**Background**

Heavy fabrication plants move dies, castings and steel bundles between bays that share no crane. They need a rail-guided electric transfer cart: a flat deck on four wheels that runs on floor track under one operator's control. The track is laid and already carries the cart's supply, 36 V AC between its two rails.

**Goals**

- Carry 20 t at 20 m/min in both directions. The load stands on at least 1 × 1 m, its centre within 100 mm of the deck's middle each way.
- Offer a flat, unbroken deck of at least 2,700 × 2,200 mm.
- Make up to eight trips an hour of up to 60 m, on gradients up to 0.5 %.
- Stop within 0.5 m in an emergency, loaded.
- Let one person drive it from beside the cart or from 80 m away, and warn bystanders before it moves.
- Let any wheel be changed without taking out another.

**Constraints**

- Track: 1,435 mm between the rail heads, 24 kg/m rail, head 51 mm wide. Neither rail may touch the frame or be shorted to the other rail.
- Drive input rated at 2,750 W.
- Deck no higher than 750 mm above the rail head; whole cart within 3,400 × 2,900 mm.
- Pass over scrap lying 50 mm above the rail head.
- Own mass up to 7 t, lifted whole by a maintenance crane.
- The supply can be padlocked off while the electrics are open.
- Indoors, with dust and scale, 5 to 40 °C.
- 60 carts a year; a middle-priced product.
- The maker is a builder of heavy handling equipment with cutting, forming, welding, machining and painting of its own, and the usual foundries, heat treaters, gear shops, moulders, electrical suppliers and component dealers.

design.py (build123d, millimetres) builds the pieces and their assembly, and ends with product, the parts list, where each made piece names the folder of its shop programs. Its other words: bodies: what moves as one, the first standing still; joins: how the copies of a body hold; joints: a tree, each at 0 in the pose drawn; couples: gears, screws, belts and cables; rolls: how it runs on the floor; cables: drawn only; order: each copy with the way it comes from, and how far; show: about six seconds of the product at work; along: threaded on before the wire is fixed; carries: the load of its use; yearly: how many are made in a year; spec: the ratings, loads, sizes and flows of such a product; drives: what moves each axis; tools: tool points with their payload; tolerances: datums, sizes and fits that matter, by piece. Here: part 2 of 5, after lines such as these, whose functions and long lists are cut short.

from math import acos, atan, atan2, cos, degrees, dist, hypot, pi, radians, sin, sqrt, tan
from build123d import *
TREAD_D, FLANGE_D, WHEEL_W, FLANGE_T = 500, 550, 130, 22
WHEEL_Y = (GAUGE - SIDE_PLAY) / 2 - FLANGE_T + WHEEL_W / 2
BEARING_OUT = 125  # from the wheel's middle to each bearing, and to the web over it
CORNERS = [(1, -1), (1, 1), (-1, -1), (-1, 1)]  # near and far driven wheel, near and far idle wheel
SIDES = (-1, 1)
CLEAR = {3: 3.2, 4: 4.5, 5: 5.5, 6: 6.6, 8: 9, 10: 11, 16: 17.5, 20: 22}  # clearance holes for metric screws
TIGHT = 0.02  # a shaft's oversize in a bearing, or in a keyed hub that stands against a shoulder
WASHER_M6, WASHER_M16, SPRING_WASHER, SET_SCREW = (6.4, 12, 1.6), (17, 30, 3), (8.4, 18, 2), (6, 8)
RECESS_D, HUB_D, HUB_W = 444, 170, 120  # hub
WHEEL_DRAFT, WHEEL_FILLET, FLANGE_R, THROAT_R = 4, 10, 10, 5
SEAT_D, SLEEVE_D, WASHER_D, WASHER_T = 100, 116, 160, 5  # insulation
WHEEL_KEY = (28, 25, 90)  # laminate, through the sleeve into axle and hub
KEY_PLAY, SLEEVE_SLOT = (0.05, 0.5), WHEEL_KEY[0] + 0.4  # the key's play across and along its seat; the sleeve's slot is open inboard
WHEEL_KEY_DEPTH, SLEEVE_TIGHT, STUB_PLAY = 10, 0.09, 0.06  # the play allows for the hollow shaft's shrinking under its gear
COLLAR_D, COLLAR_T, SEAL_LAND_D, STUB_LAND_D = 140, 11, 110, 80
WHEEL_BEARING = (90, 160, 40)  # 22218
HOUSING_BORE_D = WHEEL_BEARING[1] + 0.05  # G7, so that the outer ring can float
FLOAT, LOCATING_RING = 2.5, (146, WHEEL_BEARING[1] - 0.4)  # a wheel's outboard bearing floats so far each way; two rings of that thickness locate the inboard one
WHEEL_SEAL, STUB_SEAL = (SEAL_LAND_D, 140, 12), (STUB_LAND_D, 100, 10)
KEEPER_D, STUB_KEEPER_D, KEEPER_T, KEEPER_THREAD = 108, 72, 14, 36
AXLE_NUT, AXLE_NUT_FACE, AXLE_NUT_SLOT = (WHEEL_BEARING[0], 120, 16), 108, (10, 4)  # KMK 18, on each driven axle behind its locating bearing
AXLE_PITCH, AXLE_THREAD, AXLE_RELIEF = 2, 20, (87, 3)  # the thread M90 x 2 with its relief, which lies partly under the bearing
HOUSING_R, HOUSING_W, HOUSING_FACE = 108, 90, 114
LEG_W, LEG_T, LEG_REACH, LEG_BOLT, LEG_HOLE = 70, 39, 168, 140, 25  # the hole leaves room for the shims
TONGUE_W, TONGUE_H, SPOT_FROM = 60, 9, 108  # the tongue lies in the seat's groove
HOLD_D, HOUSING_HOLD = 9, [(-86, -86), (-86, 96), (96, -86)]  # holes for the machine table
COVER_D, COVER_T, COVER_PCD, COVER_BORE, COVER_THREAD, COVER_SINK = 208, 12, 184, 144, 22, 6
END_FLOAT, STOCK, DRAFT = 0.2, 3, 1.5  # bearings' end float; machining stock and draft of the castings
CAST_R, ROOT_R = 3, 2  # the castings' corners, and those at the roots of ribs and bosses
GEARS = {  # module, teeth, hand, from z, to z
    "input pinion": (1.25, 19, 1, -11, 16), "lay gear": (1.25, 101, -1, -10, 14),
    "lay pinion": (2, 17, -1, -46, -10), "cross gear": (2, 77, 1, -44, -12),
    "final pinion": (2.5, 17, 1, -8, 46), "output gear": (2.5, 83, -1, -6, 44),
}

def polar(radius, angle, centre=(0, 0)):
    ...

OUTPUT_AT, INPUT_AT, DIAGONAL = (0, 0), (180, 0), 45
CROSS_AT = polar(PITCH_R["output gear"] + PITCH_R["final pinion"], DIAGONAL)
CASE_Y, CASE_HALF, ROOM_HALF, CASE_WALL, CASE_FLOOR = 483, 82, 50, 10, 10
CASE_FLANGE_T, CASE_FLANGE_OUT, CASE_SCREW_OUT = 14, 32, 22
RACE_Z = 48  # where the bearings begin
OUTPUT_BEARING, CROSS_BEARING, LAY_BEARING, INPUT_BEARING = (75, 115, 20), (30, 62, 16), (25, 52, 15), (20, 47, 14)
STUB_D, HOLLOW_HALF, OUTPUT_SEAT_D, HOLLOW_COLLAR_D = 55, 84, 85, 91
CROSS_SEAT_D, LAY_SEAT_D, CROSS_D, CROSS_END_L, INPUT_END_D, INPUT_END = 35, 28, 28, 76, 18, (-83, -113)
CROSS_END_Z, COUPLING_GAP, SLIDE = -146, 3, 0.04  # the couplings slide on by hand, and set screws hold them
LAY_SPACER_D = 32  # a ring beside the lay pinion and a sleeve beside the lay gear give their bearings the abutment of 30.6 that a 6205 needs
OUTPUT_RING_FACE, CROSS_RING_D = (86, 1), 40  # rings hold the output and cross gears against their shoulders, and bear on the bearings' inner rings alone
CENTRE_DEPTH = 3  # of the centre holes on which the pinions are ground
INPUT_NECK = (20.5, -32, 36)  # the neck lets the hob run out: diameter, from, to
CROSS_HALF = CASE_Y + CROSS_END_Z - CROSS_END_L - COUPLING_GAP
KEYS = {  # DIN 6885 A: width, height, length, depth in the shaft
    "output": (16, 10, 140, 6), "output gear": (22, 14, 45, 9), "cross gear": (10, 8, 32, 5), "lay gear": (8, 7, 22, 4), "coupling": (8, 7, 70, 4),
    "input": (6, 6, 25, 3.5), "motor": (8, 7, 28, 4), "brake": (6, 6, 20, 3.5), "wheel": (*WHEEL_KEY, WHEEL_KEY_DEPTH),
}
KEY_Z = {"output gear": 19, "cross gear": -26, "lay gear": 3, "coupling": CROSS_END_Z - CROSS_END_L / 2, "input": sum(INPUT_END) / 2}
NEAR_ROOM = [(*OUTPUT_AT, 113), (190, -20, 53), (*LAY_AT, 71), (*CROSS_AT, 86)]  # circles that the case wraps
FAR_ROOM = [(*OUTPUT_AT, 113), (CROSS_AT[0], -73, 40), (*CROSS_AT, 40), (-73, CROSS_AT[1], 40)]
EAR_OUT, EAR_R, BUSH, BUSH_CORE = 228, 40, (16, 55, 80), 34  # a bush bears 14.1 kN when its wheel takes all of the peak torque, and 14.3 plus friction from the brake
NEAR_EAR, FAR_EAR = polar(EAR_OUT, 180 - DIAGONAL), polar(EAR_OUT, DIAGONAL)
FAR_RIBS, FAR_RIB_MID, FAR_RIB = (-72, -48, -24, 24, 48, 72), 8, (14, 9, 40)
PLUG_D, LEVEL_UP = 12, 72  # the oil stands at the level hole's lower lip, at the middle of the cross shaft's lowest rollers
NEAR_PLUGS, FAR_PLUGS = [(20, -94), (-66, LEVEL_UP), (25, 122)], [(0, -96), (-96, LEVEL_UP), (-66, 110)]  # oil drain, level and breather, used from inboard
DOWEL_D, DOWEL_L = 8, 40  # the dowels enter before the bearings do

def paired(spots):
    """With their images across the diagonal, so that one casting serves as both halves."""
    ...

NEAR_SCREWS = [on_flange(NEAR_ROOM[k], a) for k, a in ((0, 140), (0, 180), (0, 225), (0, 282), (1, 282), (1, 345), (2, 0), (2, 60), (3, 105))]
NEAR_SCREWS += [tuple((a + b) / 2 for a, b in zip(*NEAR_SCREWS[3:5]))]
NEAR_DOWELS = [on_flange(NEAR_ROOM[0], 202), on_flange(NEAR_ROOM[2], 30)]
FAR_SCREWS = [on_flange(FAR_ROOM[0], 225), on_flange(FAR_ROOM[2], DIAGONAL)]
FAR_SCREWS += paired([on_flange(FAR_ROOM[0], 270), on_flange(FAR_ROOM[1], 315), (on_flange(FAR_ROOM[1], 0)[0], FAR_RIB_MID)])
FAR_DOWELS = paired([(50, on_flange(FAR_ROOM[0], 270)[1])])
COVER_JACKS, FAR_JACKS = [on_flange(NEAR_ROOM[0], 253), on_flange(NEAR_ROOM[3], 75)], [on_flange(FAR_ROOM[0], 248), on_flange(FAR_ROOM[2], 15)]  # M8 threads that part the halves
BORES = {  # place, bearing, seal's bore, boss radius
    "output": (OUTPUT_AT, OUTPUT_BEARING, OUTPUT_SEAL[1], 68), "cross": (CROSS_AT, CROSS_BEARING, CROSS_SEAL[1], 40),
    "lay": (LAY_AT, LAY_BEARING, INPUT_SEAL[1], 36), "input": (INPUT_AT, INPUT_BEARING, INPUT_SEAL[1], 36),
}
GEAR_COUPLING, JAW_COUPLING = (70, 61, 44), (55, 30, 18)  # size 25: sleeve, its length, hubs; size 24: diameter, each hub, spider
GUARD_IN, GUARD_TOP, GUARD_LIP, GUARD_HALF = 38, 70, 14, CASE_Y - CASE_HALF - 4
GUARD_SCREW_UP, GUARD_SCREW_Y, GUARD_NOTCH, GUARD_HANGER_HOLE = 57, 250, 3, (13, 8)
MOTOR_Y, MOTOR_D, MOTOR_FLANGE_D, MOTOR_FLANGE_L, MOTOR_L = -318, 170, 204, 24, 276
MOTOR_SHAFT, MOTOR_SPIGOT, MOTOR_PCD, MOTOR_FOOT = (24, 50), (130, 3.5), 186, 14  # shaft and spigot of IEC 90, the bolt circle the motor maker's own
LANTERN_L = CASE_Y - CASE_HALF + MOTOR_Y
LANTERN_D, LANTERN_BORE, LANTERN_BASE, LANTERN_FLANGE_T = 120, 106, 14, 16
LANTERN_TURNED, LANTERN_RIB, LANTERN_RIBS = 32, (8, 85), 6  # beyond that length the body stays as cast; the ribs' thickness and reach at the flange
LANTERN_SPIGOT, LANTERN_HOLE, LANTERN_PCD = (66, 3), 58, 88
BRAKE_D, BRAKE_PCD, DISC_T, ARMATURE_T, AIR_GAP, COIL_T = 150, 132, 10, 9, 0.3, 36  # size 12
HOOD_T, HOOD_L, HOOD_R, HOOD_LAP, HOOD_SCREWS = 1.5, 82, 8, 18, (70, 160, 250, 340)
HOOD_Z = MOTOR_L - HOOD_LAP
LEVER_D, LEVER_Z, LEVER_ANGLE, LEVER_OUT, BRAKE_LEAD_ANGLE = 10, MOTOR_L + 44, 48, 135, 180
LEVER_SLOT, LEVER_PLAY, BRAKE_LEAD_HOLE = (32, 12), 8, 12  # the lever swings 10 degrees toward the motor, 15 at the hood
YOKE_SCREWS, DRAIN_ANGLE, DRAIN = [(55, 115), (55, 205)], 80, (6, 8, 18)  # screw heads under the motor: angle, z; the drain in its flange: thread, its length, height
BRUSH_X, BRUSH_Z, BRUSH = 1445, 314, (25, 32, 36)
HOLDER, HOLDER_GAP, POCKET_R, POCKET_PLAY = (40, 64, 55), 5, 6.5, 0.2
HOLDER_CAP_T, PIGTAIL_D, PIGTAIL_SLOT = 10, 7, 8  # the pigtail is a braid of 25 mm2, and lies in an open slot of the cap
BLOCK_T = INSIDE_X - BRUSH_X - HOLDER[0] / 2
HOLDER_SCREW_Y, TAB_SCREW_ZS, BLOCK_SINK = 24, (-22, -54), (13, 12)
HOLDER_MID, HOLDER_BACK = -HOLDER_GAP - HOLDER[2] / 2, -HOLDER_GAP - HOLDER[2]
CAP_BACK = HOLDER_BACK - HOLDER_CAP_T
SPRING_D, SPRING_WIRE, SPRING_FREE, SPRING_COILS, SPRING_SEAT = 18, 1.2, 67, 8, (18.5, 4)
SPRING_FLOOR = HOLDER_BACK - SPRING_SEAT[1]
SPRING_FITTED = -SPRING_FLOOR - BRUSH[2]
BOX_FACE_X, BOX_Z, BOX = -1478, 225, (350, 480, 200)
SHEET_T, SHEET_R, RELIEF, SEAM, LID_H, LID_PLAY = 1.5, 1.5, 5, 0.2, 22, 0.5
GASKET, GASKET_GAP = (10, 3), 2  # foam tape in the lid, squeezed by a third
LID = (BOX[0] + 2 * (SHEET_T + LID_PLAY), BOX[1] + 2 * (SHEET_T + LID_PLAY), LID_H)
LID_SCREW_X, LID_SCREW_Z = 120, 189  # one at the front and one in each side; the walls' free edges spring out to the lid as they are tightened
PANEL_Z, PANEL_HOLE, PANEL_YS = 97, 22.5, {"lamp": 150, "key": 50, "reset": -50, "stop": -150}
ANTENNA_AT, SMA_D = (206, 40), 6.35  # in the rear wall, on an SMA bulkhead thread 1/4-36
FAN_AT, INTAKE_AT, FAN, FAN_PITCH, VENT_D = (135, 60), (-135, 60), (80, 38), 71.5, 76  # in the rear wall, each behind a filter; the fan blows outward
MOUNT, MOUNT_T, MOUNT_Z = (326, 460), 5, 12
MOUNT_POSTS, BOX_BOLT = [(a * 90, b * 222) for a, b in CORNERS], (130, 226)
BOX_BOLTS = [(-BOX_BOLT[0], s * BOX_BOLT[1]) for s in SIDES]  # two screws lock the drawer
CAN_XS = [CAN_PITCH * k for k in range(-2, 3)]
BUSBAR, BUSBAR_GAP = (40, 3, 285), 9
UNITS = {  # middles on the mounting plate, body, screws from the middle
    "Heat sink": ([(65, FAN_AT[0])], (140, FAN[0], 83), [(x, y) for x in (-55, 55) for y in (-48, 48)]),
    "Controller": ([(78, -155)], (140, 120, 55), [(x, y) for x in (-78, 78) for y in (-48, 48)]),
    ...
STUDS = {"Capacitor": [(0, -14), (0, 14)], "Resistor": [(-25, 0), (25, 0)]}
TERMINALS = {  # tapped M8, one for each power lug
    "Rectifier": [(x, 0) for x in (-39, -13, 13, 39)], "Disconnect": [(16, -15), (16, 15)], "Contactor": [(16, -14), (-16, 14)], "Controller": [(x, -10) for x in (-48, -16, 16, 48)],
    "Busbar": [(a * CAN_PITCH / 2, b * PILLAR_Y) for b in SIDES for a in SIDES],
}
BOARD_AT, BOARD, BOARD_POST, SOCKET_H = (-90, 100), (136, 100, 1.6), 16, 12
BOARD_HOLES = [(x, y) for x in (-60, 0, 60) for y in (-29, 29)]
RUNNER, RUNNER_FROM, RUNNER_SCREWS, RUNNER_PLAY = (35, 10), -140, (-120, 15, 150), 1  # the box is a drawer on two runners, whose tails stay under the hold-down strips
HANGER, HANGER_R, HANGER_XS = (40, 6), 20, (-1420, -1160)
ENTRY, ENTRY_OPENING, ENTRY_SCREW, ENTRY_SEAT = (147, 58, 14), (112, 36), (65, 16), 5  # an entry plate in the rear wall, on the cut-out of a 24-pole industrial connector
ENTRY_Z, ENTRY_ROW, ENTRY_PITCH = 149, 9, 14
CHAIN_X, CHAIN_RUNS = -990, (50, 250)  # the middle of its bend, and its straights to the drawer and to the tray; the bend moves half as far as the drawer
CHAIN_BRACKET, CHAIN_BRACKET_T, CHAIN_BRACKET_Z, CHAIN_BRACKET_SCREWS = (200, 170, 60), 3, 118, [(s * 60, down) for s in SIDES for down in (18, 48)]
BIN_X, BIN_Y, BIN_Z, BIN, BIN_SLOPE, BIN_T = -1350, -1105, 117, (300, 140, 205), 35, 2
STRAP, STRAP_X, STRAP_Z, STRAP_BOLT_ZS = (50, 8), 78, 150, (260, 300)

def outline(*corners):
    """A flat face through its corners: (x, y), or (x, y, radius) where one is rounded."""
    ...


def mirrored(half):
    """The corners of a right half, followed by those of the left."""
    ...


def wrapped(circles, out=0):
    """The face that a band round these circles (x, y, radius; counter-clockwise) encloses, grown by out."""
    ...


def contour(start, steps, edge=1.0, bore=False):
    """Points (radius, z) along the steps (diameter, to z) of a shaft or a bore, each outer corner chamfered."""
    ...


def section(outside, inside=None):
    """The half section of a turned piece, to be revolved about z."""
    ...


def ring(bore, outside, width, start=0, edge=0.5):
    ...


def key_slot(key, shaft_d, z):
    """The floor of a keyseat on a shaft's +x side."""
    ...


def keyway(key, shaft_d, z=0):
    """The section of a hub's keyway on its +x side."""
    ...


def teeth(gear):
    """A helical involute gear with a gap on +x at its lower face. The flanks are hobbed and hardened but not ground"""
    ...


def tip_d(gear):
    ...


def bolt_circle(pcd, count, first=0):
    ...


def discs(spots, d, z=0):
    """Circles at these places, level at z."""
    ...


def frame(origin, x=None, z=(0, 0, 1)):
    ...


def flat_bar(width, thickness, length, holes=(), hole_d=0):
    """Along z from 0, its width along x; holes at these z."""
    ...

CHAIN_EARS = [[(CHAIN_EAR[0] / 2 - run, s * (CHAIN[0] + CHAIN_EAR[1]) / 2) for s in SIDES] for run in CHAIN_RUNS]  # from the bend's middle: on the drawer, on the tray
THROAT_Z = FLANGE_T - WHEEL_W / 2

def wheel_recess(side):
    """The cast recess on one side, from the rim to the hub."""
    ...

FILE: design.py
def make_wheel():
    """A stock crane wheel; its maker turns it, hardens the rim, and bores and keyways the hub to order."""
    tread = [(FLANGE_D / 2, -WHEEL_W / 2, FLANGE_R), (FLANGE_D / 2, THROAT_Z, FLANGE_R), (TREAD_D / 2, THROAT_Z, THROAT_R), (TREAD_D / 2, WHEEL_W / 2 - 2), (TREAD_D / 2 - 2, WHEEL_W / 2)]
    bore = contour(-HUB_W / 2, [(SLEEVE_D, HUB_W / 2)], bore=True)
    with BuildPart() as wheel:
        revolve(Plane.XZ * outline(*tread, *wheel_recess(1), *reversed(bore), *reversed(wheel_recess(-1))), Axis.Z)
        extrude(keyway("wheel", SEAT_D), HUB_W, both=True, mode=Mode.SUBTRACT)
    return wheel.part


SLEEVE = contour(-HUB_W / 2, [(SLEEVE_D + SLEEVE_TIGHT, HUB_W / 2)]), contour(-HUB_W / 2, [(SEAT_D, HUB_W / 2)], bore=True)
SLEEVE_SLOT_END = WHEEL_KEY[2] / 2 + 1.5


def make_insulating_sleeve():
    """Pressed on over the key, which clocks it."""
    with BuildPart() as sleeve:
        revolve(section(*SLEEVE), Axis.Z)
        with BuildSketch(Plane((0, 0, SLEEVE_SLOT_END - HUB_W), (0, 0, 1), (1, 0, 0))):
            SlotOverall(2 * HUB_W, SLEEVE_SLOT)
        extrude(amount=SLEEVE_D, mode=Mode.SUBTRACT)
    return sleeve.part


def flat_ring(bore, outside, thickness):
    with BuildPart() as disc:
        with BuildSketch():
            Circle(outside / 2)
            Circle(bore / 2, mode=Mode.SUBTRACT)
        extrude(amount=thickness)
    return disc.part


def make_insulating_washer():
    return flat_ring(SEAT_D + 1.5, WASHER_D, WASHER_T)


def make_keeper():
    return flat_ring(CLEAR[16], KEEPER_D, KEEPER_T)


def make_stub_keeper():
    return flat_ring(CLEAR[16], STUB_KEEPER_D, KEEPER_T)


def make_locating_ring():
    return flat_ring(*LOCATING_RING, FLOAT)


def parallel_key(key, play=(0, 0)):
    width, height, length, _ = KEYS[key]
    with BuildPart() as bar:
        with BuildSketch():
            SlotOverall(length - play[1], width - play[0])
        extrude(amount=height)
    return bar.part


def make_insulating_key():
    return parallel_key("wheel", KEY_PLAY)


COLLAR_Z = HUB_W / 2 + WASHER_T
RACE_IN, RACE_OUT = BEARING_OUT - WHEEL_BEARING[2] / 2, BEARING_OUT + WHEEL_BEARING[2] / 2
STUB_FROM = CASE_Y + HOLLOW_HALF - WHEEL_Y
STUB_END = STUB_FROM - 2 * HOLLOW_HALF + 1
AXLE_STEPS = [(WHEEL_BEARING[0] + TIGHT, -RACE_IN), (SEAL_LAND_D, -COLLAR_Z - COLLAR_T), (COLLAR_D, -COLLAR_Z), (SEAT_D + SLEEVE_TIGHT, COLLAR_Z - 1), (WHEEL_BEARING[0] + TIGHT, RACE_OUT - 1)]
IDLE_AXLE = contour(1 - RACE_OUT, AXLE_STEPS)
SEAT_END = 2 - RACE_OUT
DRIVEN_AXLE = contour(STUB_END, [(STUB_D - STUB_PLAY, STUB_FROM), (STUB_LAND_D, SEAT_END - AXLE_THREAD), (AXLE_NUT[0], SEAT_END - AXLE_RELIEF[1] / 2), *AXLE_STEPS])
STUB_KEY_Z = STUB_FROM - HOLLOW_HALF


def axle(profile, seats):
    """Each end is tapped for its keeper's bolt."""
    with BuildPart() as shaft:
        revolve(section(profile), Axis.Z)
        for seat in seats:
            extrude(seat, WHEEL_KEY[1], mode=Mode.SUBTRACT)
        for z, way in ((profile[0][1], -1), (profile[-1][1], 1)):
            with Locations(Plane((0, 0, z), z_dir=(0, 0, way))):
                Hole(16 / 2, KEEPER_THREAD)
                Hole(14 / 2, KEEPER_THREAD + 8)
    return shaft.part


def make_idle_axle():
    return axle(IDLE_AXLE, [key_slot("wheel", SEAT_D, 0)])


def make_driven_axle():
    relief_d, relief_w = AXLE_RELIEF
    with BuildPart() as shaft:
        add(axle(DRIVEN_AXLE, [key_slot("wheel", SEAT_D, 0), key_slot("output", STUB_D, STUB_KEY_Z)]))
        revolve(ring(relief_d, SEAT_D, relief_w, SEAT_END - relief_w, 0), Axis.Z, mode=Mode.SUBTRACT)
    return shaft.part


SPACER = contour(COLLAR_Z, [(COLLAR_D, COLLAR_Z + COLLAR_T), (SEAL_LAND_D, RACE_IN)]), contour(COLLAR_Z, [(WHEEL_BEARING[0] + 0.1, RACE_IN)], bore=True)


def make_axle_spacer():
    with BuildPart() as spacer:
        revolve(section(*SPACER), Axis.Z)
    return spacer.part


HOUSING_SHOULDER = -WHEEL_BEARING[2] / 2 - FLOAT
HOUSING_BORE = contour(-HOUSING_W / 2, [(WHEEL_SEAL[1], HOUSING_SHOULDER), (HOUSING_BORE_D, HOUSING_W / 2)], bore=True)
COVER_BOLTS = bolt_circle(COVER_PCD, 4, 45)
NIPPLE_AT = frame((*polar(HOUSING_R, 20), 0), (0, 0, 1), (*polar(1, 20), 0))


def housing_casting(stock=0):
    """A ring on two legs at right angles, drafted both ways from its middle."""
    back, front = -HOUSING_FACE - STOCK, LEG_T - HOUSING_FACE + STOCK
    legs = outline((back, back + 20), (back + 20, back), (LEG_REACH, back), (LEG_REACH, front, 8), (front, front), (front, LEG_REACH, 8), (back, LEG_REACH))
    with BuildPart() as casting:
        extrude(legs, LEG_W / 2, taper=DRAFT)
        extrude(discs([(0, 0)], 2 * HOUSING_R), HOUSING_W / 2 + stock, taper=DRAFT)
        fillet(casting.edges(Select.NEW).filter_by(lambda edge: edge.center().Z > 1), CAST_R)
        mirror(about=Plane.XY)
    return casting.part


def make_corner_housing():
    """z points away from the wheel; the legs bear on the seats at -x and -y, either way round."""
    face, spot = -HOUSING_FACE, LEG_T - HOUSING_FACE
    with BuildPart() as housing:
        add(housing_casting())
        for leg in (Plane.XY, Plane((0, 0, 0), (0, 1, 0), (0, 0, -1))):
            with BuildSketch(leg * Plane.XZ):  # seat face and tongue
                Polygon(*[(x, s * z) for s in SIDES for x, z in [(face, TONGUE_W / 2), (face + TONGUE_H, TONGUE_W / 2), (face + TONGUE_H, HOUSING_W), (face - 10, HOUSING_W)][::s]][::-1], align=None)
            extrude(amount=LEG_REACH + 1, both=True, mode=Mode.SUBTRACT)
            extrude(leg * outline((spot, SPOT_FROM, 10), (spot + 15, SPOT_FROM), (spot + 15, LEG_REACH + 1), (spot, LEG_REACH + 1)), LEG_W, both=True, mode=Mode.SUBTRACT)
            with Locations(leg * Plane.YZ.offset(spot) * Pos(LEG_BOLT, 0)):
                Hole(LEG_HOLE / 2, LEG_T)
        revolve(section(HOUSING_BORE), Axis.Z, mode=Mode.SUBTRACT)
        with Locations(*HOUSING_HOLD):
            Hole(HOLD_D / 2)
        with Locations(*[(*spot, HOUSING_W / 2) for spot in COVER_BOLTS]):
            Hole(10 / 2, COVER_THREAD)
            Hole(8.5 / 2, COVER_THREAD + 6)
        with Locations(NIPPLE_AT):
            Hole(8 / 2, 12)
            Hole(7 / 2, HOUSING_R - WHEEL_BEARING[1] / 2 + 1)
    return housing.part


COVER_SPIGOT = HOUSING_W / 2 + HOUSING_SHOULDER - END_FLOAT
COVER = contour(-COVER_SPIGOT, [(WHEEL_BEARING[1] - 0.1, 0), (COVER_D, COVER_T)])
BLIND_BORE = [*contour(-COVER_SPIGOT, [(COVER_BORE, COVER_SINK)], bore=True)[:2], (COVER_BORE / 2, COVER_SINK), (0, COVER_SINK), (0, COVER_T)]
OPEN_BORE = contour(-COVER_SPIGOT, [(COVER_BORE, -5), (STUB_LAND_D + 4, COVER_T - STUB_SEAL[2]), (STUB_SEAL[1], COVER_T)], bore=True)


def bearing_cover(bore):
    with BuildPart() as cover:
        revolve(section(COVER, bore), Axis.Z)
        with Locations(*COVER_BOLTS):
            Hole(CLEAR[10] / 2)
    return cover.part


def make_blind_cover():
    return bearing_cover(BLIND_BORE)


def make_open_cover():
    return bearing_cover(OPEN_BORE)


# ================================================================ gearing
def journal(bearing):
    """A k6 or m6 seat."""
    return bearing[0] + (TIGHT if bearing[0] >= 30 else TIGHT / 2)


def race_bore(bearing):
    """An H7 seat, in which the outer ring slides."""
    return bearing[1] + 0.02


OUTPUT_HUB = contour(-HOLLOW_HALF, [(journal(OUTPUT_BEARING), -RACE_Z), (OUTPUT_SEAT_D - 1, 4 - RACE_Z), (HOLLOW_COLLAR_D, GEARS["output gear"][3]),
                                    (OUTPUT_SEAT_D + 0.05, GEARS["output gear"][4] - 0.5), (journal(OUTPUT_BEARING), HOLLOW_HALF)])
OUTPUT_BORE = contour(-HOLLOW_HALF, [(STUB_D, HOLLOW_HALF)], bore=True)
FINAL_STEPS = (CROSS_END_Z - CROSS_END_L, [(CROSS_D - SLIDE, -RACE_Z - CROSS_BEARING[2] - 2), (journal(CROSS_BEARING), -RACE_Z), (CROSS_SEAT_D + 0.05, GEARS["final pinion"][3]),
                                           (CROSS_SEAT_D + 1, RACE_Z), (journal(CROSS_BEARING), RACE_Z + CROSS_BEARING[2])])
LAY_STEPS = (-RACE_Z - LAY_BEARING[2], [(journal(LAY_BEARING), GEARS["lay pinion"][3]), (LAY_SEAT_D + 1, GEARS["lay pinion"][4]), (LAY_SEAT_D + 0.03, RACE_Z - 0.5),
                                        (journal(LAY_BEARING), RACE_Z + LAY_BEARING[2])])
LAY_SLEEVE = [contour(GEARS["lay gear"][4], [(d, RACE_Z)], 0.3, bore) for d, bore in ((LAY_SPACER_D, False), (LAY_SEAT_D + 0.1, True))]
OUTPUT_RING = (contour(GEARS["output gear"][4], [(HOLLOW_COLLAR_D, RACE_Z - OUTPUT_RING_FACE[1]), (OUTPUT_RING_FACE[0], RACE_Z)], 0.3),
               contour(GEARS["output gear"][4], [(OUTPUT_BEARING[0] + 0.1, RACE_Z)], 0.3, bore=True))
CROSS_RING = [contour(-RACE_Z, [(d, GEARS["cross gear"][3])], 0.3, bore) for d, bore in ((CROSS_RING_D, False), (CROSS_SEAT_D + 0.2, True))]
INPUT_STEPS = (INPUT_END[1], [(INPUT_END_D - SLIDE, INPUT_END[0]), (journal(INPUT_BEARING), -RACE_Z), (tip_d("input pinion"), RACE_Z),
                                (journal(INPUT_BEARING), RACE_Z + INPUT_BEARING[2])])
CROSS_HUB_D, CROSS_HUB_Z = 50, GEARS["final pinion"][3]
CROSS_SHAFT = contour(-CROSS_HALF, [(CROSS_D - SLIDE, CROSS_HALF)])
CROSS_KEY_Z = CROSS_HALF - CROSS_END_L / 2
OUTPUT_SEAT, HALF_TURN = ("output gear", OUTPUT_SEAT_D, KEY_Z["output gear"]), Rot(0, 0, 180)
FINAL_SEATS = [("cross gear", CROSS_SEAT_D, KEY_Z["cross gear"]), ("coupling", CROSS_D, KEY_Z["coupling"])]
LAY_SEATS, INPUT_SEATS = [("lay gear", LAY_SEAT_D, KEY_Z["lay gear"])], [("input", INPUT_END_D, KEY_Z["input"])]
CROSS_SEATS = [("coupling", CROSS_D, s * CROSS_KEY_Z) for s in SIDES]


def make_hollow_shaft():
    """Slides on an axle's stub; the gear's keyseat lies opposite the stub's keyway."""
    with BuildPart() as shaft:
        revolve(section(OUTPUT_HUB, OUTPUT_BORE), Axis.Z)
        extrude(keyway("output", STUB_D), HOLLOW_HALF, both=True, mode=Mode.SUBTRACT)
        extrude(HALF_TURN * key_slot(*OUTPUT_SEAT), KEYS["output gear"][1], mode=Mode.SUBTRACT)
    return shaft.part


def pinion_shaft(gear, steps, seats, neck=None):
    profile, mouth = contour(*steps, 0.5), CENTRE_DEPTH * tan(radians(30))
    low, high = profile[0][1], profile[-1][1]
    with BuildPart() as shaft:
        revolve(section(profile, [(mouth, low), (0, low + CENTRE_DEPTH), (0, high - CENTRE_DEPTH), (mouth, high)]), Axis.Z)
        if neck:
            revolve(section([(tip_d(gear), z) for z in neck[1:]], [(neck[0] / 2, z) for z in neck[1:]]), Axis.Z, mode=Mode.SUBTRACT)
        add(teeth(gear))
        for seat in seats:
            extrude(key_slot(*seat), KEYS[seat[0]][1], mode=Mode.SUBTRACT)
    return shaft.part


def make_final_pinion():
    return pinion_shaft("final pinion", FINAL_STEPS, FINAL_SEATS)


def make_lay_pinion():
    return pinion_shaft("lay pinion", LAY_STEPS, LAY_SEATS)


def make_lay_ring():
    return flat_ring(LAY_BEARING[0] + 0.5, LAY_SPACER_D, RACE_Z + GEARS["lay pinion"][3])


def make_lay_sleeve():
    with BuildPart() as sleeve:
        revolve(section(*LAY_SLEEVE), Axis.Z)
    return sleeve.part


def make_output_ring():
    with BuildPart() as spacer:
        revolve(section(*OUTPUT_RING), Axis.Z)
    return spacer.part


def make_cross_ring():
    with BuildPart() as spacer:
        revolve(section(*CROSS_RING), Axis.Z)
    return spacer.part


def make_input_pinion():
    return pinion_shaft("input pinion", INPUT_STEPS, INPUT_SEATS, INPUT_NECK)


CROSS_GEAR_BORE = contour(GEARS["cross gear"][3], [(CROSS_SEAT_D, CROSS_HUB_Z)], bore=True)
GEAR_SEATS = {"lay gear": LAY_SEAT_D, "output gear": OUTPUT_SEAT_D}


def gear_bore(gear):
    return contour(GEARS[gear][3], [(GEAR_SEATS[gear], GEARS[gear][4])], bore=True)


def make_cross_gear():
    with BuildPart() as gear:
        add(teeth("cross gear"))
        extrude(discs([(0, 0)], CROSS_HUB_D, CROSS_HUB_Z), GEARS["cross gear"][4] - CROSS_HUB_Z)
        revolve(section(CROSS_GEAR_BORE), Axis.Z, mode=Mode.SUBTRACT)
        extrude(keyway("cross gear", CROSS_SEAT_D), RACE_Z, both=True, mode=Mode.SUBTRACT)
    return gear.part


def disc_gear(name):
    with BuildPart() as gear:
        add(teeth(name))
        revolve(section(gear_bore(name)), Axis.Z, mode=Mode.SUBTRACT)
        extrude(keyway(name, GEAR_SEATS[name]), RACE_Z, both=True, mode=Mode.SUBTRACT)
    return gear.part


def make_lay_gear():
    return disc_gear("lay gear")


def make_output_gear():
    return disc_gear("output gear")


def make_cross_shaft():
    with BuildPart() as shaft:
        revolve(section(CROSS_SHAFT), Axis.Z)
        for seat in CROSS_SEATS:
            extrude(key_slot(*seat), KEYS["coupling"][1], mode=Mode.SUBTRACT)
    return shaft.part


def boss(name, radius=None):
    return (*BORES[name][0], radius or BORES[name][3])


LANTERN_SCREWS = [(INPUT_AT[0] + x, INPUT_AT[1] + y) for x, y in bolt_circle(LANTERN_PCD, 4, 45)]
LANTERN_THREAD = 18
CASES = {  # the twin boss holds the input and lay bearings
    "reducer case": dict(room=NEAR_ROOM, ear=NEAR_EAR, bores=list(BORES), twin=[boss("input"), boss("lay")], screws=NEAR_SCREWS, dowels=NEAR_DOWELS, jacks=[], plugs=NEAR_PLUGS, ribs=()),
    "reducer cover": dict(room=NEAR_ROOM, ear=NEAR_EAR, bores=list(BORES), twin=[boss("input", LANTERN_D / 2), boss("lay")], screws=NEAR_SCREWS, dowels=NEAR_DOWELS, jacks=COVER_JACKS, plugs=NEAR_PLUGS, ribs=()),
    "final case": dict(room=FAR_ROOM, ear=FAR_EAR, bores=["output", "cross"], twin=None, screws=FAR_SCREWS, dowels=FAR_DOWELS, jacks=FAR_JACKS, plugs=FAR_PLUGS, ribs=FAR_RIBS),
}


def case_room(kind, stock=0):
    """The oil room of a half case, from its joint upward."""
    with BuildPart() as room:
        extrude(Plane.XY.offset(-stock) * wrapped(CASES[kind]["room"], stock * tan(radians(DRAFT))), ROOM_HALF + stock, taper=DRAFT)
        fillet(room.edges().group_by(Axis.Z)[-1], CAST_R)
    return room.part


def case_block(kind, stock=0):
    """The outside of a half case, with its joint on z = 0 and its bosses upward."""
    case = CASES[kind]
    rim = [(x, y, r + CASE_FLANGE_OUT) for x, y, r in case["room"]]
    rim = [*rim, (*case["ear"], EAR_R)] if case["twin"] else [*rim[:2], (*case["ear"], EAR_R), rim[3]]
    floor, slope = ROOM_HALF + CASE_FLOOR, tan(radians(DRAFT))
    with BuildPart() as casting:
        extrude(Plane.XY.offset(-stock) * wrapped(rim, stock * slope), CASE_FLANGE_T + stock, taper=DRAFT)
        extrude(Plane.XY.offset(CASE_FLANGE_T) * wrapped(case["room"], CASE_WALL), floor - CASE_FLANGE_T, taper=DRAFT)
        fillet(casting.edges().group_by(Axis.Z)[-1], CAST_R)
        if case["ribs"]:
            with BuildSketch(Plane.XY.offset(CASE_FLANGE_T)):
                for across in case["ribs"]:
                    for spot, turn in zip(paired([(CROSS_AT[0] + FAR_ROOM[2][2] + CASE_WALL, FAR_RIB_MID + across)]), (0, 90)):
                        with Locations(spot):
                            RectangleRounded(*FAR_RIB[:2], CAST_R, rotation=turn)
            extrude(amount=FAR_RIB[2], taper=DRAFT)
            fillet(casting.edges(Select.NEW).filter_by(lambda edge: edge.length > FAR_RIB[2] / 2), CAST_R)
        fillet(casting.faces().filter_by(Plane.XY).group_by(Axis.Z)[1][0].inner_wires()[0].edges(), ROOT_R if case["ribs"] else CAST_R)
        for name in ("output", "cross"):
            extrude(discs([BORES[name][0]], 2 * BORES[name][3], floor), CASE_HALF + stock - floor, taper=DRAFT)
        if case["twin"]:
            extrude(Plane.XY.offset(floor) * wrapped(case["twin"]), CASE_HALF + stock - floor, taper=DRAFT)
        fillet([e for w in casting.faces().filter_by(Plane.XY).group_by(Axis.Z)[-2][0].inner_wires() for e in w.edges()], ROOT_R)
    return casting.part


def case_bore(name):
    _, bearing, seal_d, _ = BORES[name]
    return contour(ROOM_HALF, [(race_bore(bearing), RACE_Z + bearing[2] + END_FLOAT), (seal_d, CASE_HALF)], bore=True)


def case_half(kind):
    """The halves meet on anaerobic sealant, and hold ISO VG 220 oil up to the level plug, where the cross shaft's lowest rollers dip."""
    case = CASES[kind]
    with BuildPart() as half:
        add(case_block(kind))
        add(case_room(kind), mode=Mode.SUBTRACT)
        for name in case["bores"]:
            at = BORES[name][0]
            revolve(Pos(*at) * section(case_bore(name)), Axis((*at, 0), (0, 0, 1)), mode=Mode.SUBTRACT)
        for spots, d in ((case["screws"], CLEAR[8]), (case["dowels"], DOWEL_D), ([case["ear"]], BUSH[1]), (case["plugs"], PLUG_D)):
            extrude(discs(spots, d), CASE_HALF, mode=Mode.SUBTRACT)
        if case["jacks"]:
            extrude(discs(case["jacks"], 8), CASE_FLANGE_T, mode=Mode.SUBTRACT)
    return half.part


def make_reducer_case():
    return case_half("reducer case")


def make_reducer_cover():
    """The inboard half, with the lantern's seat."""
    with BuildPart() as cover:
        add(case_half("reducer cover"))
        with Locations((*INPUT_AT, CASE_HALF)):
            Hole(LANTERN_SPIGOT[0] / 2, LANTERN_SPIGOT[1] + 1)
        with Locations(*[(*spot, CASE_HALF) for spot in LANTERN_SCREWS]):
            Hole(8 / 2, LANTERN_THREAD)
            Hole(6.8 / 2, LANTERN_THREAD + 5)
        mirror(about=Plane.XY, mode=Mode.REPLACE)
    return cover.part


def make_final_case():
    return case_half("final case")


LANTERN_BACK = LANTERN_L - LANTERN_FLANGE_T
LANTERN_CAST = [(LANTERN_D / 2 + STOCK + tan(radians(DRAFT)) * z, z) for z in (LANTERN_TURNED, LANTERN_BACK)]
LANTERN = [*contour(-LANTERN_SPIGOT[1], [(LANTERN_SPIGOT[0] - 0.05, 0), (LANTERN_D, LANTERN_TURNED)])[:-2], (LANTERN_D / 2, LANTERN_TURNED), LANTERN_CAST[0], (*LANTERN_CAST[1], CAST_R),
           (MOTOR_FLANGE_D / 2, LANTERN_BACK), *contour(LANTERN_BACK, [(MOTOR_FLANGE_D, LANTERN_L)])[2:]]
LANTERN_INSIDE = contour(-LANTERN_SPIGOT[1], [(LANTERN_HOLE, LANTERN_BASE), (LANTERN_BORE, LANTERN_L - MOTOR_SPIGOT[1] - 1), (MOTOR_SPIGOT[0] + 0.05, LANTERN_L)], bore=True)
MOTOR_SCREWS = bolt_circle(MOTOR_PCD, 6, 30)


def lantern_ribs():
    """They stand on the flange's back and run out into the body."""
    with BuildPart() as rib:
        for z, reach in ((LANTERN_BACK, LANTERN_RIB[1]), (LANTERN_TURNED + 2, LANTERN_D / 2 + 2)):
            half = LANTERN_RIB[0] / 2 - tan(radians(DRAFT)) * (LANTERN_BACK - z)
            with BuildSketch(Plane.XY.offset(z)):
                add(outline((LANTERN_D / 2 - 2, -half), (reach, -half, 2), (reach, half, 2), (LANTERN_D / 2 - 2, half)))
        loft()
    return [turn * rib.part for turn in PolarLocations(0, LANTERN_RIBS, 30)]


def ribbed(half_section):
    """The lantern's body, or its pattern, with the ribs blended in."""
    ribs = lantern_ribs()
    with BuildPart() as body:
        revolve(half_section, Axis.Z)
        add(ribs)
        fillet(body.edges(Select.NEW), ROOT_R)
    return body.part


def make_lantern():
    with BuildPart() as lantern:
        add(ribbed(section(LANTERN, LANTERN_INSIDE)))
        extrude(discs(bolt_circle(LANTERN_PCD, 4, 45), CLEAR[8]), LANTERN_BASE, mode=Mode.SUBTRACT)
        extrude(discs(MOTOR_SCREWS, 8, LANTERN_L), -LANTERN_FLANGE_T, mode=Mode.SUBTRACT)
    return lantern.part


def radial(radius, angle, z):
    """A place on a cylinder about z, looking outward."""
    return frame((*polar(radius, angle), z), (0, 0, 1), (*polar(1, angle), 0))


HOOD_HOLES = [(a, HOOD_LAP / 2, CLEAR[5]) for a in HOOD_SCREWS] + [(BRAKE_LEAD_ANGLE, LEVER_Z - HOOD_Z, BRAKE_LEAD_HOLE)]
LEVER_SLOT_Z = LEVER_Z - LEVER_PLAY - HOOD_Z

def make_brake_hood():
    inner = MOTOR_D / 2 - HOOD_T
    with BuildPart() as hood:
        revolve(Plane.XZ * outline((inner, 0), (MOTOR_D / 2, 0), (MOTOR_D / 2, HOOD_L, HOOD_R + HOOD_T), (0, HOOD_L), (0, HOOD_L - HOOD_T), (inner, HOOD_L - HOOD_T, HOOD_R)), Axis.Z)
        for angle, z, d in HOOD_HOLES:
            with Locations(radial(MOTOR_D / 2 + 1, angle, z)):
                Hole(d / 2, 5)
        with BuildSketch(radial(MOTOR_D / 2 + 1, LEVER_ANGLE, LEVER_SLOT_Z)):
            SlotOverall(*LEVER_SLOT)
        extrude(amount=-5, mode=Mode.SUBTRACT)
    return hood.part


GUARD_MID, GUARD_STAND = GUARD_IN + SHEET_T / 2, GUARD_IN - HANGER[1] - SHEET_T / 2
GUARD_KNEE = GUARD_MID * tan(radians(22.5))
GUARD_BACK = [(GUARD_LIP, -GUARD_MID), (-GUARD_MID, -GUARD_MID), (-GUARD_MID, GUARD_MID), (GUARD_STAND, GUARD_MID), (GUARD_STAND, GUARD_TOP)]
GUARD_FRONT = [(GUARD_MID, GUARD_TOP), (GUARD_MID, -GUARD_KNEE), (GUARD_KNEE + 1, 1 - GUARD_MID)]
GUARD_GAP_Z, GUARD_GAP_W = -MOTOR_Y - (MOTOR_FLANGE_L - LANTERN_FLANGE_T) / 2, MOTOR_FLANGE_L + LANTERN_FLANGE_T + 6
GUARD_SCREWS = [frame((GUARD_IN + SHEET_T, GUARD_SCREW_UP, s * GUARD_SCREW_Y), z=(1, 0, 0)) for s in SIDES]


def guard_half(middle, hole_d):
    """Bent along the middle line given, and notched for the motor's flange."""
    with BuildPart() as half:
        with BuildSketch():
            with BuildLine():
                FilletPolyline(*middle, radius=SHEET_R + SHEET_T / 2)
            trace(line_width=SHEET_T)
        extrude(amount=GUARD_HALF, both=True)
        with Locations((-GUARD_NOTCH, GUARD_NOTCH, GUARD_GAP_Z)):
            Box(2 * GUARD_IN, 2 * GUARD_IN, GUARD_GAP_W, align=(Align.MIN, Align.MAX, Align.CENTER), mode=Mode.SUBTRACT)
        with Locations(*GUARD_SCREWS):
            Hole(hole_d / 2, 2 * HANGER[1])
    return half.part


def make_guard_back():
    return guard_half(GUARD_BACK, CLINCH[6][0])


def make_guard_front():
    return guard_half(GUARD_FRONT, CLEAR[6])


# ================================================================ brushes
HOLDER_THREAD, TERMINAL_Y = 14, 25  # one terminal takes the lead, the other the brush's pigtail


def make_brush_holder():
    """Its pocket goes right through."""
    with BuildPart() as holder:
        with Locations((0, 0, HOLDER_MID)):
            Box(*HOLDER)
        with BuildSketch(Plane.XY.offset(-HOLDER_GAP)):
            RectangleRounded(BRUSH[0] + POCKET_PLAY, BRUSH[1] + POCKET_PLAY, POCKET_R)
        extrude(amount=-HOLDER[2], mode=Mode.SUBTRACT)
        chamfer(holder.faces().sort_by(Axis.Z)[0].inner_wires()[0].edges(), 1)
        with Locations(*[Plane.YZ.offset(HOLDER[0] / 2) * Pos(s * HOLDER_SCREW_Y, HOLDER_MID) for s in SIDES], *[frame((0, s * TERMINAL_Y, HOLDER_BACK), z=(0, 0, -1)) for s in SIDES]):
            Hole(6 / 2, HOLDER_THREAD)
            Hole(5 / 2, HOLDER_THREAD + 4)
    return holder.part


def make_brush_cap():
    """Held by the two terminal screws. With it off, spring and brush come out at the back, the lug still on the pigtail."""
    with BuildPart() as cap:
        with Locations((0, 0, CAP_BACK)):
            Box(*HOLDER[:2], HOLDER_CAP_T, align=(Align.CENTER, Align.CENTER, Align.MIN))
        extrude(discs([(0, 0)], SPRING_SEAT[0], SPRING_FLOOR), SPRING_SEAT[1], mode=Mode.SUBTRACT)
        with BuildSketch(Plane.XY.offset(CAP_BACK)):
            with Locations((-HOLDER[0] / 2, 0)):
                SlotCenterToCenter(HOLDER[0], PIGTAIL_SLOT)
            with Locations(*[(0, s * TERMINAL_Y) for s in SIDES]):
                Circle(CLEAR[6] / 2)
        extrude(amount=HOLDER_CAP_T, mode=Mode.SUBTRACT)
    return cap.part


def make_brush_block():
    """Insulates holder and cap from their tab; z points to the tab, x to the wheel."""
    with BuildPart() as block:
        with Locations((CAP_BACK, 0)):
            Box(HOLDER[2] + HOLDER_CAP_T, HOLDER[1], BLOCK_T, align=(Align.MIN, Align.CENTER, Align.MAX))
        with Locations(*[(HOLDER_MID, s * HOLDER_SCREW_Y) for s in SIDES]):
            CounterBoreHole(CLEAR[6] / 2, BLOCK_SINK[0] / 2, BLOCK_SINK[1])
        with Locations(*[(x, 0) for x in TAB_SCREW_ZS]):
            Hole(6 / 2)
    return block.part


def make_brush_spring():
    """At 0.48 N/mm it presses with 19 N, and with 14 N when the brush is worn by 10."""
    return flat_ring(SPRING_D - 2 * SPRING_WIRE, SPRING_D, SPRING_FITTED)


# ================================================================ boxes
def tray(length, width, height):
    """Four walls bent up from a floor; the end walls close over the sides."""
    with BuildPart() as pan:
        for plane, half, other, reach in ((Plane.XZ, length / 2, width / 2, width / 2), (Plane.YZ, width / 2, length / 2, length / 2 - SHEET_T - SEAM)):
            wall = [(half, 0, SHEET_R + SHEET_T), (half, height), (half - SHEET_T, height), (half - SHEET_T, SHEET_T, SHEET_R)]
            extrude(plane * outline(*mirrored(wall)), other - RELIEF, both=True)
            for s in SIDES:
                extrude(plane * outline((s * half, RELIEF), (s * half, height), (s * (half - SHEET_T), height), (s * (half - SHEET_T), RELIEF)), reach, both=True)
    return pan.part


FILTER_HOLES = [(a * FAN_PITCH / 2, b * FAN_PITCH / 2) for a, b in CORNERS]
FAN_SCREWS, INTAKE_SCREWS = ([(y + a, z + b) for a, b in FILTER_HOLES] for y, z in (FAN_AT, INTAKE_AT))
ENTRY_SCREWS = [(a * ENTRY_SCREW[0], ENTRY_Z + b * ENTRY_SCREW[1]) for a, b in CORNERS]
BRACKET_SCREWS = [(y, CHAIN_BRACKET_Z - down) for y, down in CHAIN_BRACKET_SCREWS]
CLINCH = {4: (5.4, 7.9, 2), 5: (6.4, 8.7, 2), 6: (8.7, 11, 4)}  # shank, body, height
STANDOFF_D = {3: 4.2, 6: 8.7}


def box_openings(wall):
    """What is cut in the "floor" (x, y), the "front" or "rear" wall (y, z), or the "near" or "far" one (x, z)."""
    side = [([(x, RUNNER[0] / 2) for x in RUNNER_SCREWS], CLEAR[6]), ([(LID_SCREW_X, LID_SCREW_Z)], CLINCH[5][0])]
    rounds = {"floor": [(MOUNT_POSTS, STANDOFF_D[6]), (BOX_BOLTS, CLINCH[6][0])], "near": side, "far": side,
              "front": [([(y, PANEL_Z) for y in PANEL_YS.values()], PANEL_HOLE), ([(0, LID_SCREW_Z)], CLINCH[5][0])],
              "rear": [(ENTRY_SCREWS + BRACKET_SCREWS, CLINCH[5][0]), ([ANTENNA_AT], SMA_D + 0.25), ([FAN_AT, INTAKE_AT], VENT_D), (FAN_SCREWS, CLEAR[4]), (INTAKE_SCREWS, CLINCH[4][0])]}
    with BuildSketch() as cuts:
        for spots, d in rounds[wall]:
            with Locations(*spots):
                Circle(d / 2)
        if wall == "rear":
            with Locations((0, ENTRY_Z)):
                RectangleRounded(*ENTRY_OPENING, 2)
    return cuts.sketch


def make_control_box():
    with BuildPart() as box:
        add(tray(*BOX))
        for wall, plane in (("floor", Plane.XY), ("front", Plane.YZ.offset(-BOX[0] / 2)), ("rear", Plane.YZ.offset(BOX[0] / 2)),
                            ("near", Plane.XZ.offset(BOX[1] / 2)), ("far", Plane.XZ.offset(-BOX[1] / 2))):
            extrude(plane * box_openings(wall), 2 * SHEET_T, both=True, mode=Mode.SUBTRACT)
    return box.part


LID_TOP = BOX[2] + GASKET_GAP + SHEET_T
LID_HOLE_Z = LID_TOP - LID_SCREW_Z


def lid_screws(length, width, z):
    """Their places on the front and the sides of a tray, looking outward."""
    return [frame((-length / 2, 0, z), z=(-1, 0, 0)), *[frame((LID_SCREW_X, s * width / 2, z), z=(0, s, 0)) for s in SIDES]]


def make_box_lid():
    """Built skirt upward."""
    with BuildPart() as lid:
        add(tray(*LID))
        with Locations(*lid_screws(*LID[:2], LID_HOLE_Z)):
            Hole(CLEAR[5] / 2, 2 * SHEET_T)
    return lid.part


CHAIN_BRACKET_HOLES = [(CHAIN_X + x - BOX_FACE_X - BOX[0], y) for x, y in CHAIN_EARS[0]]


def make_chain_bracket():
    """A shelf on the drawer's rear wall, on which the chain's moving end lies."""
    (length, width, height), t = CHAIN_BRACKET, CHAIN_BRACKET_T
    with BuildPart() as bracket:
        extrude(Plane.XZ * outline((0, -height), (t, -height), (t, -t, t), (length, -t), (length, 0), (0, 0, 2 * t)), width / 2, both=True)
        extrude(discs(CHAIN_BRACKET_HOLES, CLEAR[5]), -t, mode=Mode.SUBTRACT)
        extrude(Plane.YZ * discs([(y, -down) for y, down in CHAIN_BRACKET_SCREWS], CLEAR[5]), t, mode=Mode.SUBTRACT)
    return bracket.part


UNIT_SCREWS = [(a + x, b + y) for middles, _, screws in UNITS.values() for a, b in middles for x, y in screws]
BOARD_POSTS = [(BOARD_AT[0] + x, BOARD_AT[1] + y) for x, y in BOARD_HOLES]
BUSBAR_Y = (BUSBAR[0] + BUSBAR_GAP) / 2
BUSBAR_HOLES = [(STUDS["Capacitor"][1][1] - BUSBAR_Y, x + BUSBAR[2] / 2, CLEAR[5]) for x in CAN_XS] + [(y - BUSBAR_Y, x + BUSBAR[2] / 2, CLEAR[8]) for x, y in TERMINALS["Busbar"] if y > 0]


def make_mounting_plate():
    with BuildPart() as plate:
        with BuildSketch():
            RectangleRounded(*MOUNT, 6)
        extrude(amount=MOUNT_T)
        for spots, d in ((MOUNT_POSTS, CLEAR[6]), (UNIT_SCREWS, 5), (TERMINALS["Busbar"], 8), (BOARD_POSTS, STANDOFF_D[3])):
            extrude(discs(spots, d), MOUNT_T, mode=Mode.SUBTRACT)
    return plate.part


def make_busbar():
    """One row of holes for the cans, and one for the power lugs."""
    with BuildPart() as bar:
        add(flat_bar(*BUSBAR))
        for x, z, d in BUSBAR_HOLES:
            with Locations(Plane.XZ * Pos(x, z)):
                Hole(d / 2)
    return bar.part


def make_relay_board():
    with BuildPart() as board:
        with BuildSketch():
            Rectangle(*BOARD[:2])
        extrude(amount=BOARD[2])
        extrude(discs(BOARD_HOLES, CLEAR[3]), BOARD[2], mode=Mode.SUBTRACT)
    return board.part


BIN_KNEE = BIN[1] * tan(radians(BIN_SLOPE))
BIN_OUTSIDE = [(0, BIN[2]), (0, 0, 2 * BIN_T), (-BIN[1], BIN_KNEE, 2 * BIN_T), (-BIN[1], BIN[2])]
BIN_FLOOR = BIN_T / tan(radians(90 - BIN_SLOPE) / 2)
BIN_BOLTS = [(s * STRAP_X, z - BIN_Z) for s in SIDES for z in STRAP_BOLT_ZS]


def make_pendant_box():
    """Back, sloping floor and front in one bent sheet; the origin is under the back wall."""
    inside = [(BIN_T - BIN[1], BIN[2]), (BIN_T - BIN[1], BIN_KNEE + BIN_T * tan(radians(90 - BIN_SLOPE) / 2), BIN_T), (-BIN_T, BIN_FLOOR, BIN_T), (-BIN_T, BIN[2])]
    with BuildPart() as wrap:
        extrude(Plane.YZ * outline(*BIN_OUTSIDE, *inside), BIN[0] / 2 - BIN_T, both=True)
        extrude(Plane.XZ * discs(BIN_BOLTS, CLEAR[8]), BIN_T, mode=Mode.SUBTRACT)
    return wrap.part


def make_pendant_box_end():
    with BuildPart() as end:
        extrude(outline(*BIN_OUTSIDE), BIN_T)
    return end.part


# ================================================================ bought parts
HEX = {8: (13, 5.3, 6.8), 10: (16, 6.4, 8.4), 12: (18, 7.5, 10.8), 16: (24, 10, 14.8), 20: (30, 12.5, 18)}  # across flats, head, nut
NYLON_RING = {8: (12.2, 10.4, 9.2), 16: (22.6, 19.2, 19.6)}  # foot, top, the nut's whole height
CAP = {3: (5.5, 2.5), 4: (7, 3), 5: (8.5, 4), 6: (10, 5), 8: (13, 6)}  # head, key
UP = (Align.CENTER, Align.CENTER, Align.MIN)


def hexagon(flats, height, bore=0):
    """A hexagon from z = 0 with its corners chamfered."""
    corner = flats / sqrt(3)
    drop = (corner - flats / 2) * 0.8
    with BuildPart() as head:
        with BuildSketch():
            RegularPolygon(corner, 6)
        extrude(amount=height)
        revolve(section([(flats / 2 - 0.05, 0), (corner + 0.05, drop), (corner + 0.05, height - drop), (flats / 2 - 0.05, height)]), Axis.Z, mode=Mode.INTERSECT)
        if bore:
            Hole(bore / 2)
    return head.part


def shank(d, length):
    tip = min(0.6, 0.12 * d)
    return section([(d / 2 - tip, -length), (d / 2, tip - length), (d / 2, 0)])


def hex_bolt(d, length, flats=None, head=None):
    with BuildPart() as bolt:
        add(hexagon(flats or HEX[d][0], head or HEX[d][1]))
        revolve(shank(d, length), Axis.Z)
    return bolt.part


def nut(d):
    return hexagon(HEX[d][0], HEX[d][2], d)


def lock_nut(d):
    foot, top, height = NYLON_RING[d]
    with BuildPart() as part:
        add(hexagon(HEX[d][0], HEX[d][2]))
        revolve(section([(foot / 2, HEX[d][2]), (top / 2, height)]), Axis.Z)
        Hole(d / 2)
    return part.part


def make_axle_nut():
    """It bears on the inner ring alone, and takes a hook spanner. The set screws that lock it are left out"""
    bore, outside, width = AXLE_NUT
    cone = (outside - AXLE_NUT_FACE) / 2 * tan(radians(30))
    with BuildPart() as part:
        revolve(section([(AXLE_NUT_FACE / 2, 0), (outside / 2, cone), (outside / 2, width - 1), (outside / 2 - 1, width)], contour(0, [(bore, width)], bore=True)), Axis.Z)
        with PolarLocations(outside / 2, 4):
            Box(2 * AXLE_NUT_SLOT[1], AXLE_NUT_SLOT[0], width, align=UP, mode=Mode.SUBTRACT)
    return part.part


def make_oil_plug():
    """DIN 906, flush with the wall; its taper thread is drawn straight"""
    with BuildPart() as plug:
        revolve(shank(PLUG_D, CASE_FLOOR), Axis.Z)
        with BuildSketch():
            RegularPolygon(6 / sqrt(3), 6)
        extrude(amount=-5, mode=Mode.SUBTRACT)
    return plug.part


def make_breather():
    with BuildPart() as breather:
        add(hex_bolt(PLUG_D, 9, 17, 7))
        revolve(section(contour(7, [(10, 9), (15, 15)])), Axis.Z)
    return breather.part


def cap_screw(d, length):
    head, key = CAP[d]
    with BuildPart() as screw:
        revolve(section([(head / 2, 0), (head / 2, 0.9 * d), (head / 2 - d / 12, d)]), Axis.Z)
        revolve(shank(d, length), Axis.Z)
        with BuildSketch(Plane.XY.offset(d)):
            RegularPolygon(key / sqrt(3), 6)
        extrude(amount=-0.55 * d, mode=Mode.SUBTRACT)
    return screw.part


def round_part(start, steps, bore=0, edge=0.5):
    """A plain turned shape: steps (diameter, to z)."""
    with BuildPart() as part:
        revolve(section(contour(start, steps, edge) if edge else [(d / 2, z) for k, (d, end) in enumerate(steps) for z in (steps[k - 1][1] if k else start, end)]), Axis.Z)
        if bore:
            Hole(bore / 2)
    return part.part


def race(size, inner):
    """A bearing's inner ring, or its outer ring with the balls or rollers; these are drawn as one band that runs in the inner ring's track"""
    bore, outside, width = size
    track, shoulder = (bore + share * (outside - bore) for share in (0.2, 0.32))
    with BuildPart() as part:
        if inner:
            revolve(ring(bore, shoulder, width, edge=0.3), Axis.Z)
            revolve(ring(track, outside, width / 2 + 0.1, width / 4 - 0.05, 0), Axis.Z, mode=Mode.SUBTRACT)
        else:
            revolve(ring(shoulder + 0.5, outside, width, edge=0.3), Axis.Z)
            revolve(ring(track + 0.1, shoulder + 1, width / 2, width / 4, 0), Axis.Z)
    return part.part


def lip_seal(size):
    """DIN 3760: a steel-backed case and a sprung lip; z = 0 is its open side."""
    bore, outside, width = size
    with BuildPart() as seal:
        revolve(section([(outside / 2 - 0.5, 0), (outside / 2, 0.5), (outside / 2, width)],
                        [(outside / 2 - 2, 0), (outside / 2 - 2, width - 2), (bore / 2 + 3, width - 2), (bore / 2 + 3, 1), (bore / 2, 1), (bore / 2, 3), (bore / 2 + 1, width)]), Axis.Z)
    return seal.part


def end_cap(size):
    _, outside, width = size
    with BuildPart() as cap:
        revolve(section([(outside / 2 - 0.5, 0), (outside / 2, 0.5), (outside / 2, width)], [(outside / 2 - 2, 0), (outside / 2 - 2, width - 2), (0, width - 2), (0, width)]), Axis.Z)
    return cap.part


def coupling(profile, ends, set_screws):
    """ends: key, bore, z of its mouth, depth (signed). Its two hubs and the sleeve or spider between them are one solid"""
    with BuildPart() as part:
        revolve(section(profile), Axis.Z)
        for key, d, z, depth in ends:
            extrude(discs([(0, 0)], d, z), depth, mode=Mode.SUBTRACT)
            extrude(keyway(key, d, z), depth, mode=Mode.SUBTRACT)
        with Locations(*set_screws):
            Hole(SET_SCREW[0] / 2, max(r for r, _ in profile))
    return part.part


COUPLING_HALF, JAW_FROM = CROSS_END_L + COUPLING_GAP / 2, -LANTERN_L - CASE_HALF - INPUT_END[0]
COUPLING_TAPS = [radial(GEAR_COUPLING[2] / 2, 180, s * (COUPLING_HALF - 20)) for s in SIDES]  # opposite the keys
JAW_TAP = radial(JAW_COUPLING[0] / 2, 180, JAW_FROM + JAW_COUPLING[1] / 2)


def make_gear_coupling():
    """It slides back along the cross shaft, so that either wheel set goes in and comes out alone."""
    sleeve_d, sleeve_l, hub_d = GEAR_COUPLING
    steps = [(hub_d, -sleeve_l / 2), (sleeve_d, sleeve_l / 2), (hub_d, COUPLING_HALF)]
    return coupling(contour(-COUPLING_HALF, steps), [("coupling", CROSS_D, -COUPLING_HALF, 2 * COUPLING_HALF)], COUPLING_TAPS)


def make_jaw_coupling():
    """The motor's shaft reaches on into the spider's bore."""
    d, hub, spider = JAW_COUPLING
    mouth = JAW_FROM + 2 * hub + spider
    steps = [(d, JAW_FROM + hub), (d - 4, mouth - hub), (d, mouth)]
    return coupling(contour(JAW_FROM, steps), [("input", INPUT_END_D, JAW_FROM, hub + 0.5), ("motor", MOTOR_SHAFT[0], mouth, -0.5 - MOTOR_SHAFT[1] - mouth)], [JAW_TAP])


def make_set_screw():
    d, length = SET_SCREW
    with BuildPart() as screw:
        revolve(shank(d, length), Axis.Z)
        with BuildSketch():
            RegularPolygon(d / 2 / sqrt(3), 6)
        extrude(amount=-d / 2, mode=Mode.SUBTRACT)
    return screw.part


MOTOR_KEY_Z, BRAKE_KEY_Z, FRONT_RACE_Z, TAIL_RACE_Z = -19, MOTOR_L + 13, 2, MOTOR_L - 17
CORE, MOTOR_BORE = (110, 55, 200), 150  # armature: diameter, from, to
BRAKE_SCREWS = bolt_circle(BRAKE_PCD, 3, 90)
DRAIN_AT = radial(MOTOR_FLANGE_D / 2, DRAIN_ANGLE, MOTOR_FOOT / 2)


def make_motor_flange():
    with BuildPart() as shield:
        revolve(section(contour(-MOTOR_SPIGOT[1], [(MOTOR_SPIGOT[0], 0), (MOTOR_FLANGE_D, MOTOR_FOOT), (MOTOR_FLANGE_D - 6, MOTOR_FLANGE_L)]),
                        contour(-MOTOR_SPIGOT[1], [(40, FRONT_RACE_Z), (LAY_BEARING[1], MOTOR_FLANGE_L - 4), (MOTOR_BORE, MOTOR_FLANGE_L)], bore=True)), Axis.Z)
        extrude(discs(MOTOR_SCREWS, CLEAR[8]), MOTOR_FOOT, mode=Mode.SUBTRACT)
        with BuildSketch(Plane.XY.offset(MOTOR_FOOT)):
            with PolarLocations(MOTOR_PCD / 2 + 6, 6, 30):
                SlotOverall(27, 15)
        extrude(amount=MOTOR_FLANGE_L, mode=Mode.SUBTRACT)
        with Locations(DRAIN_AT):
            Hole(DRAIN[0] / 2, DRAIN[1] + 3)
    return shield.part
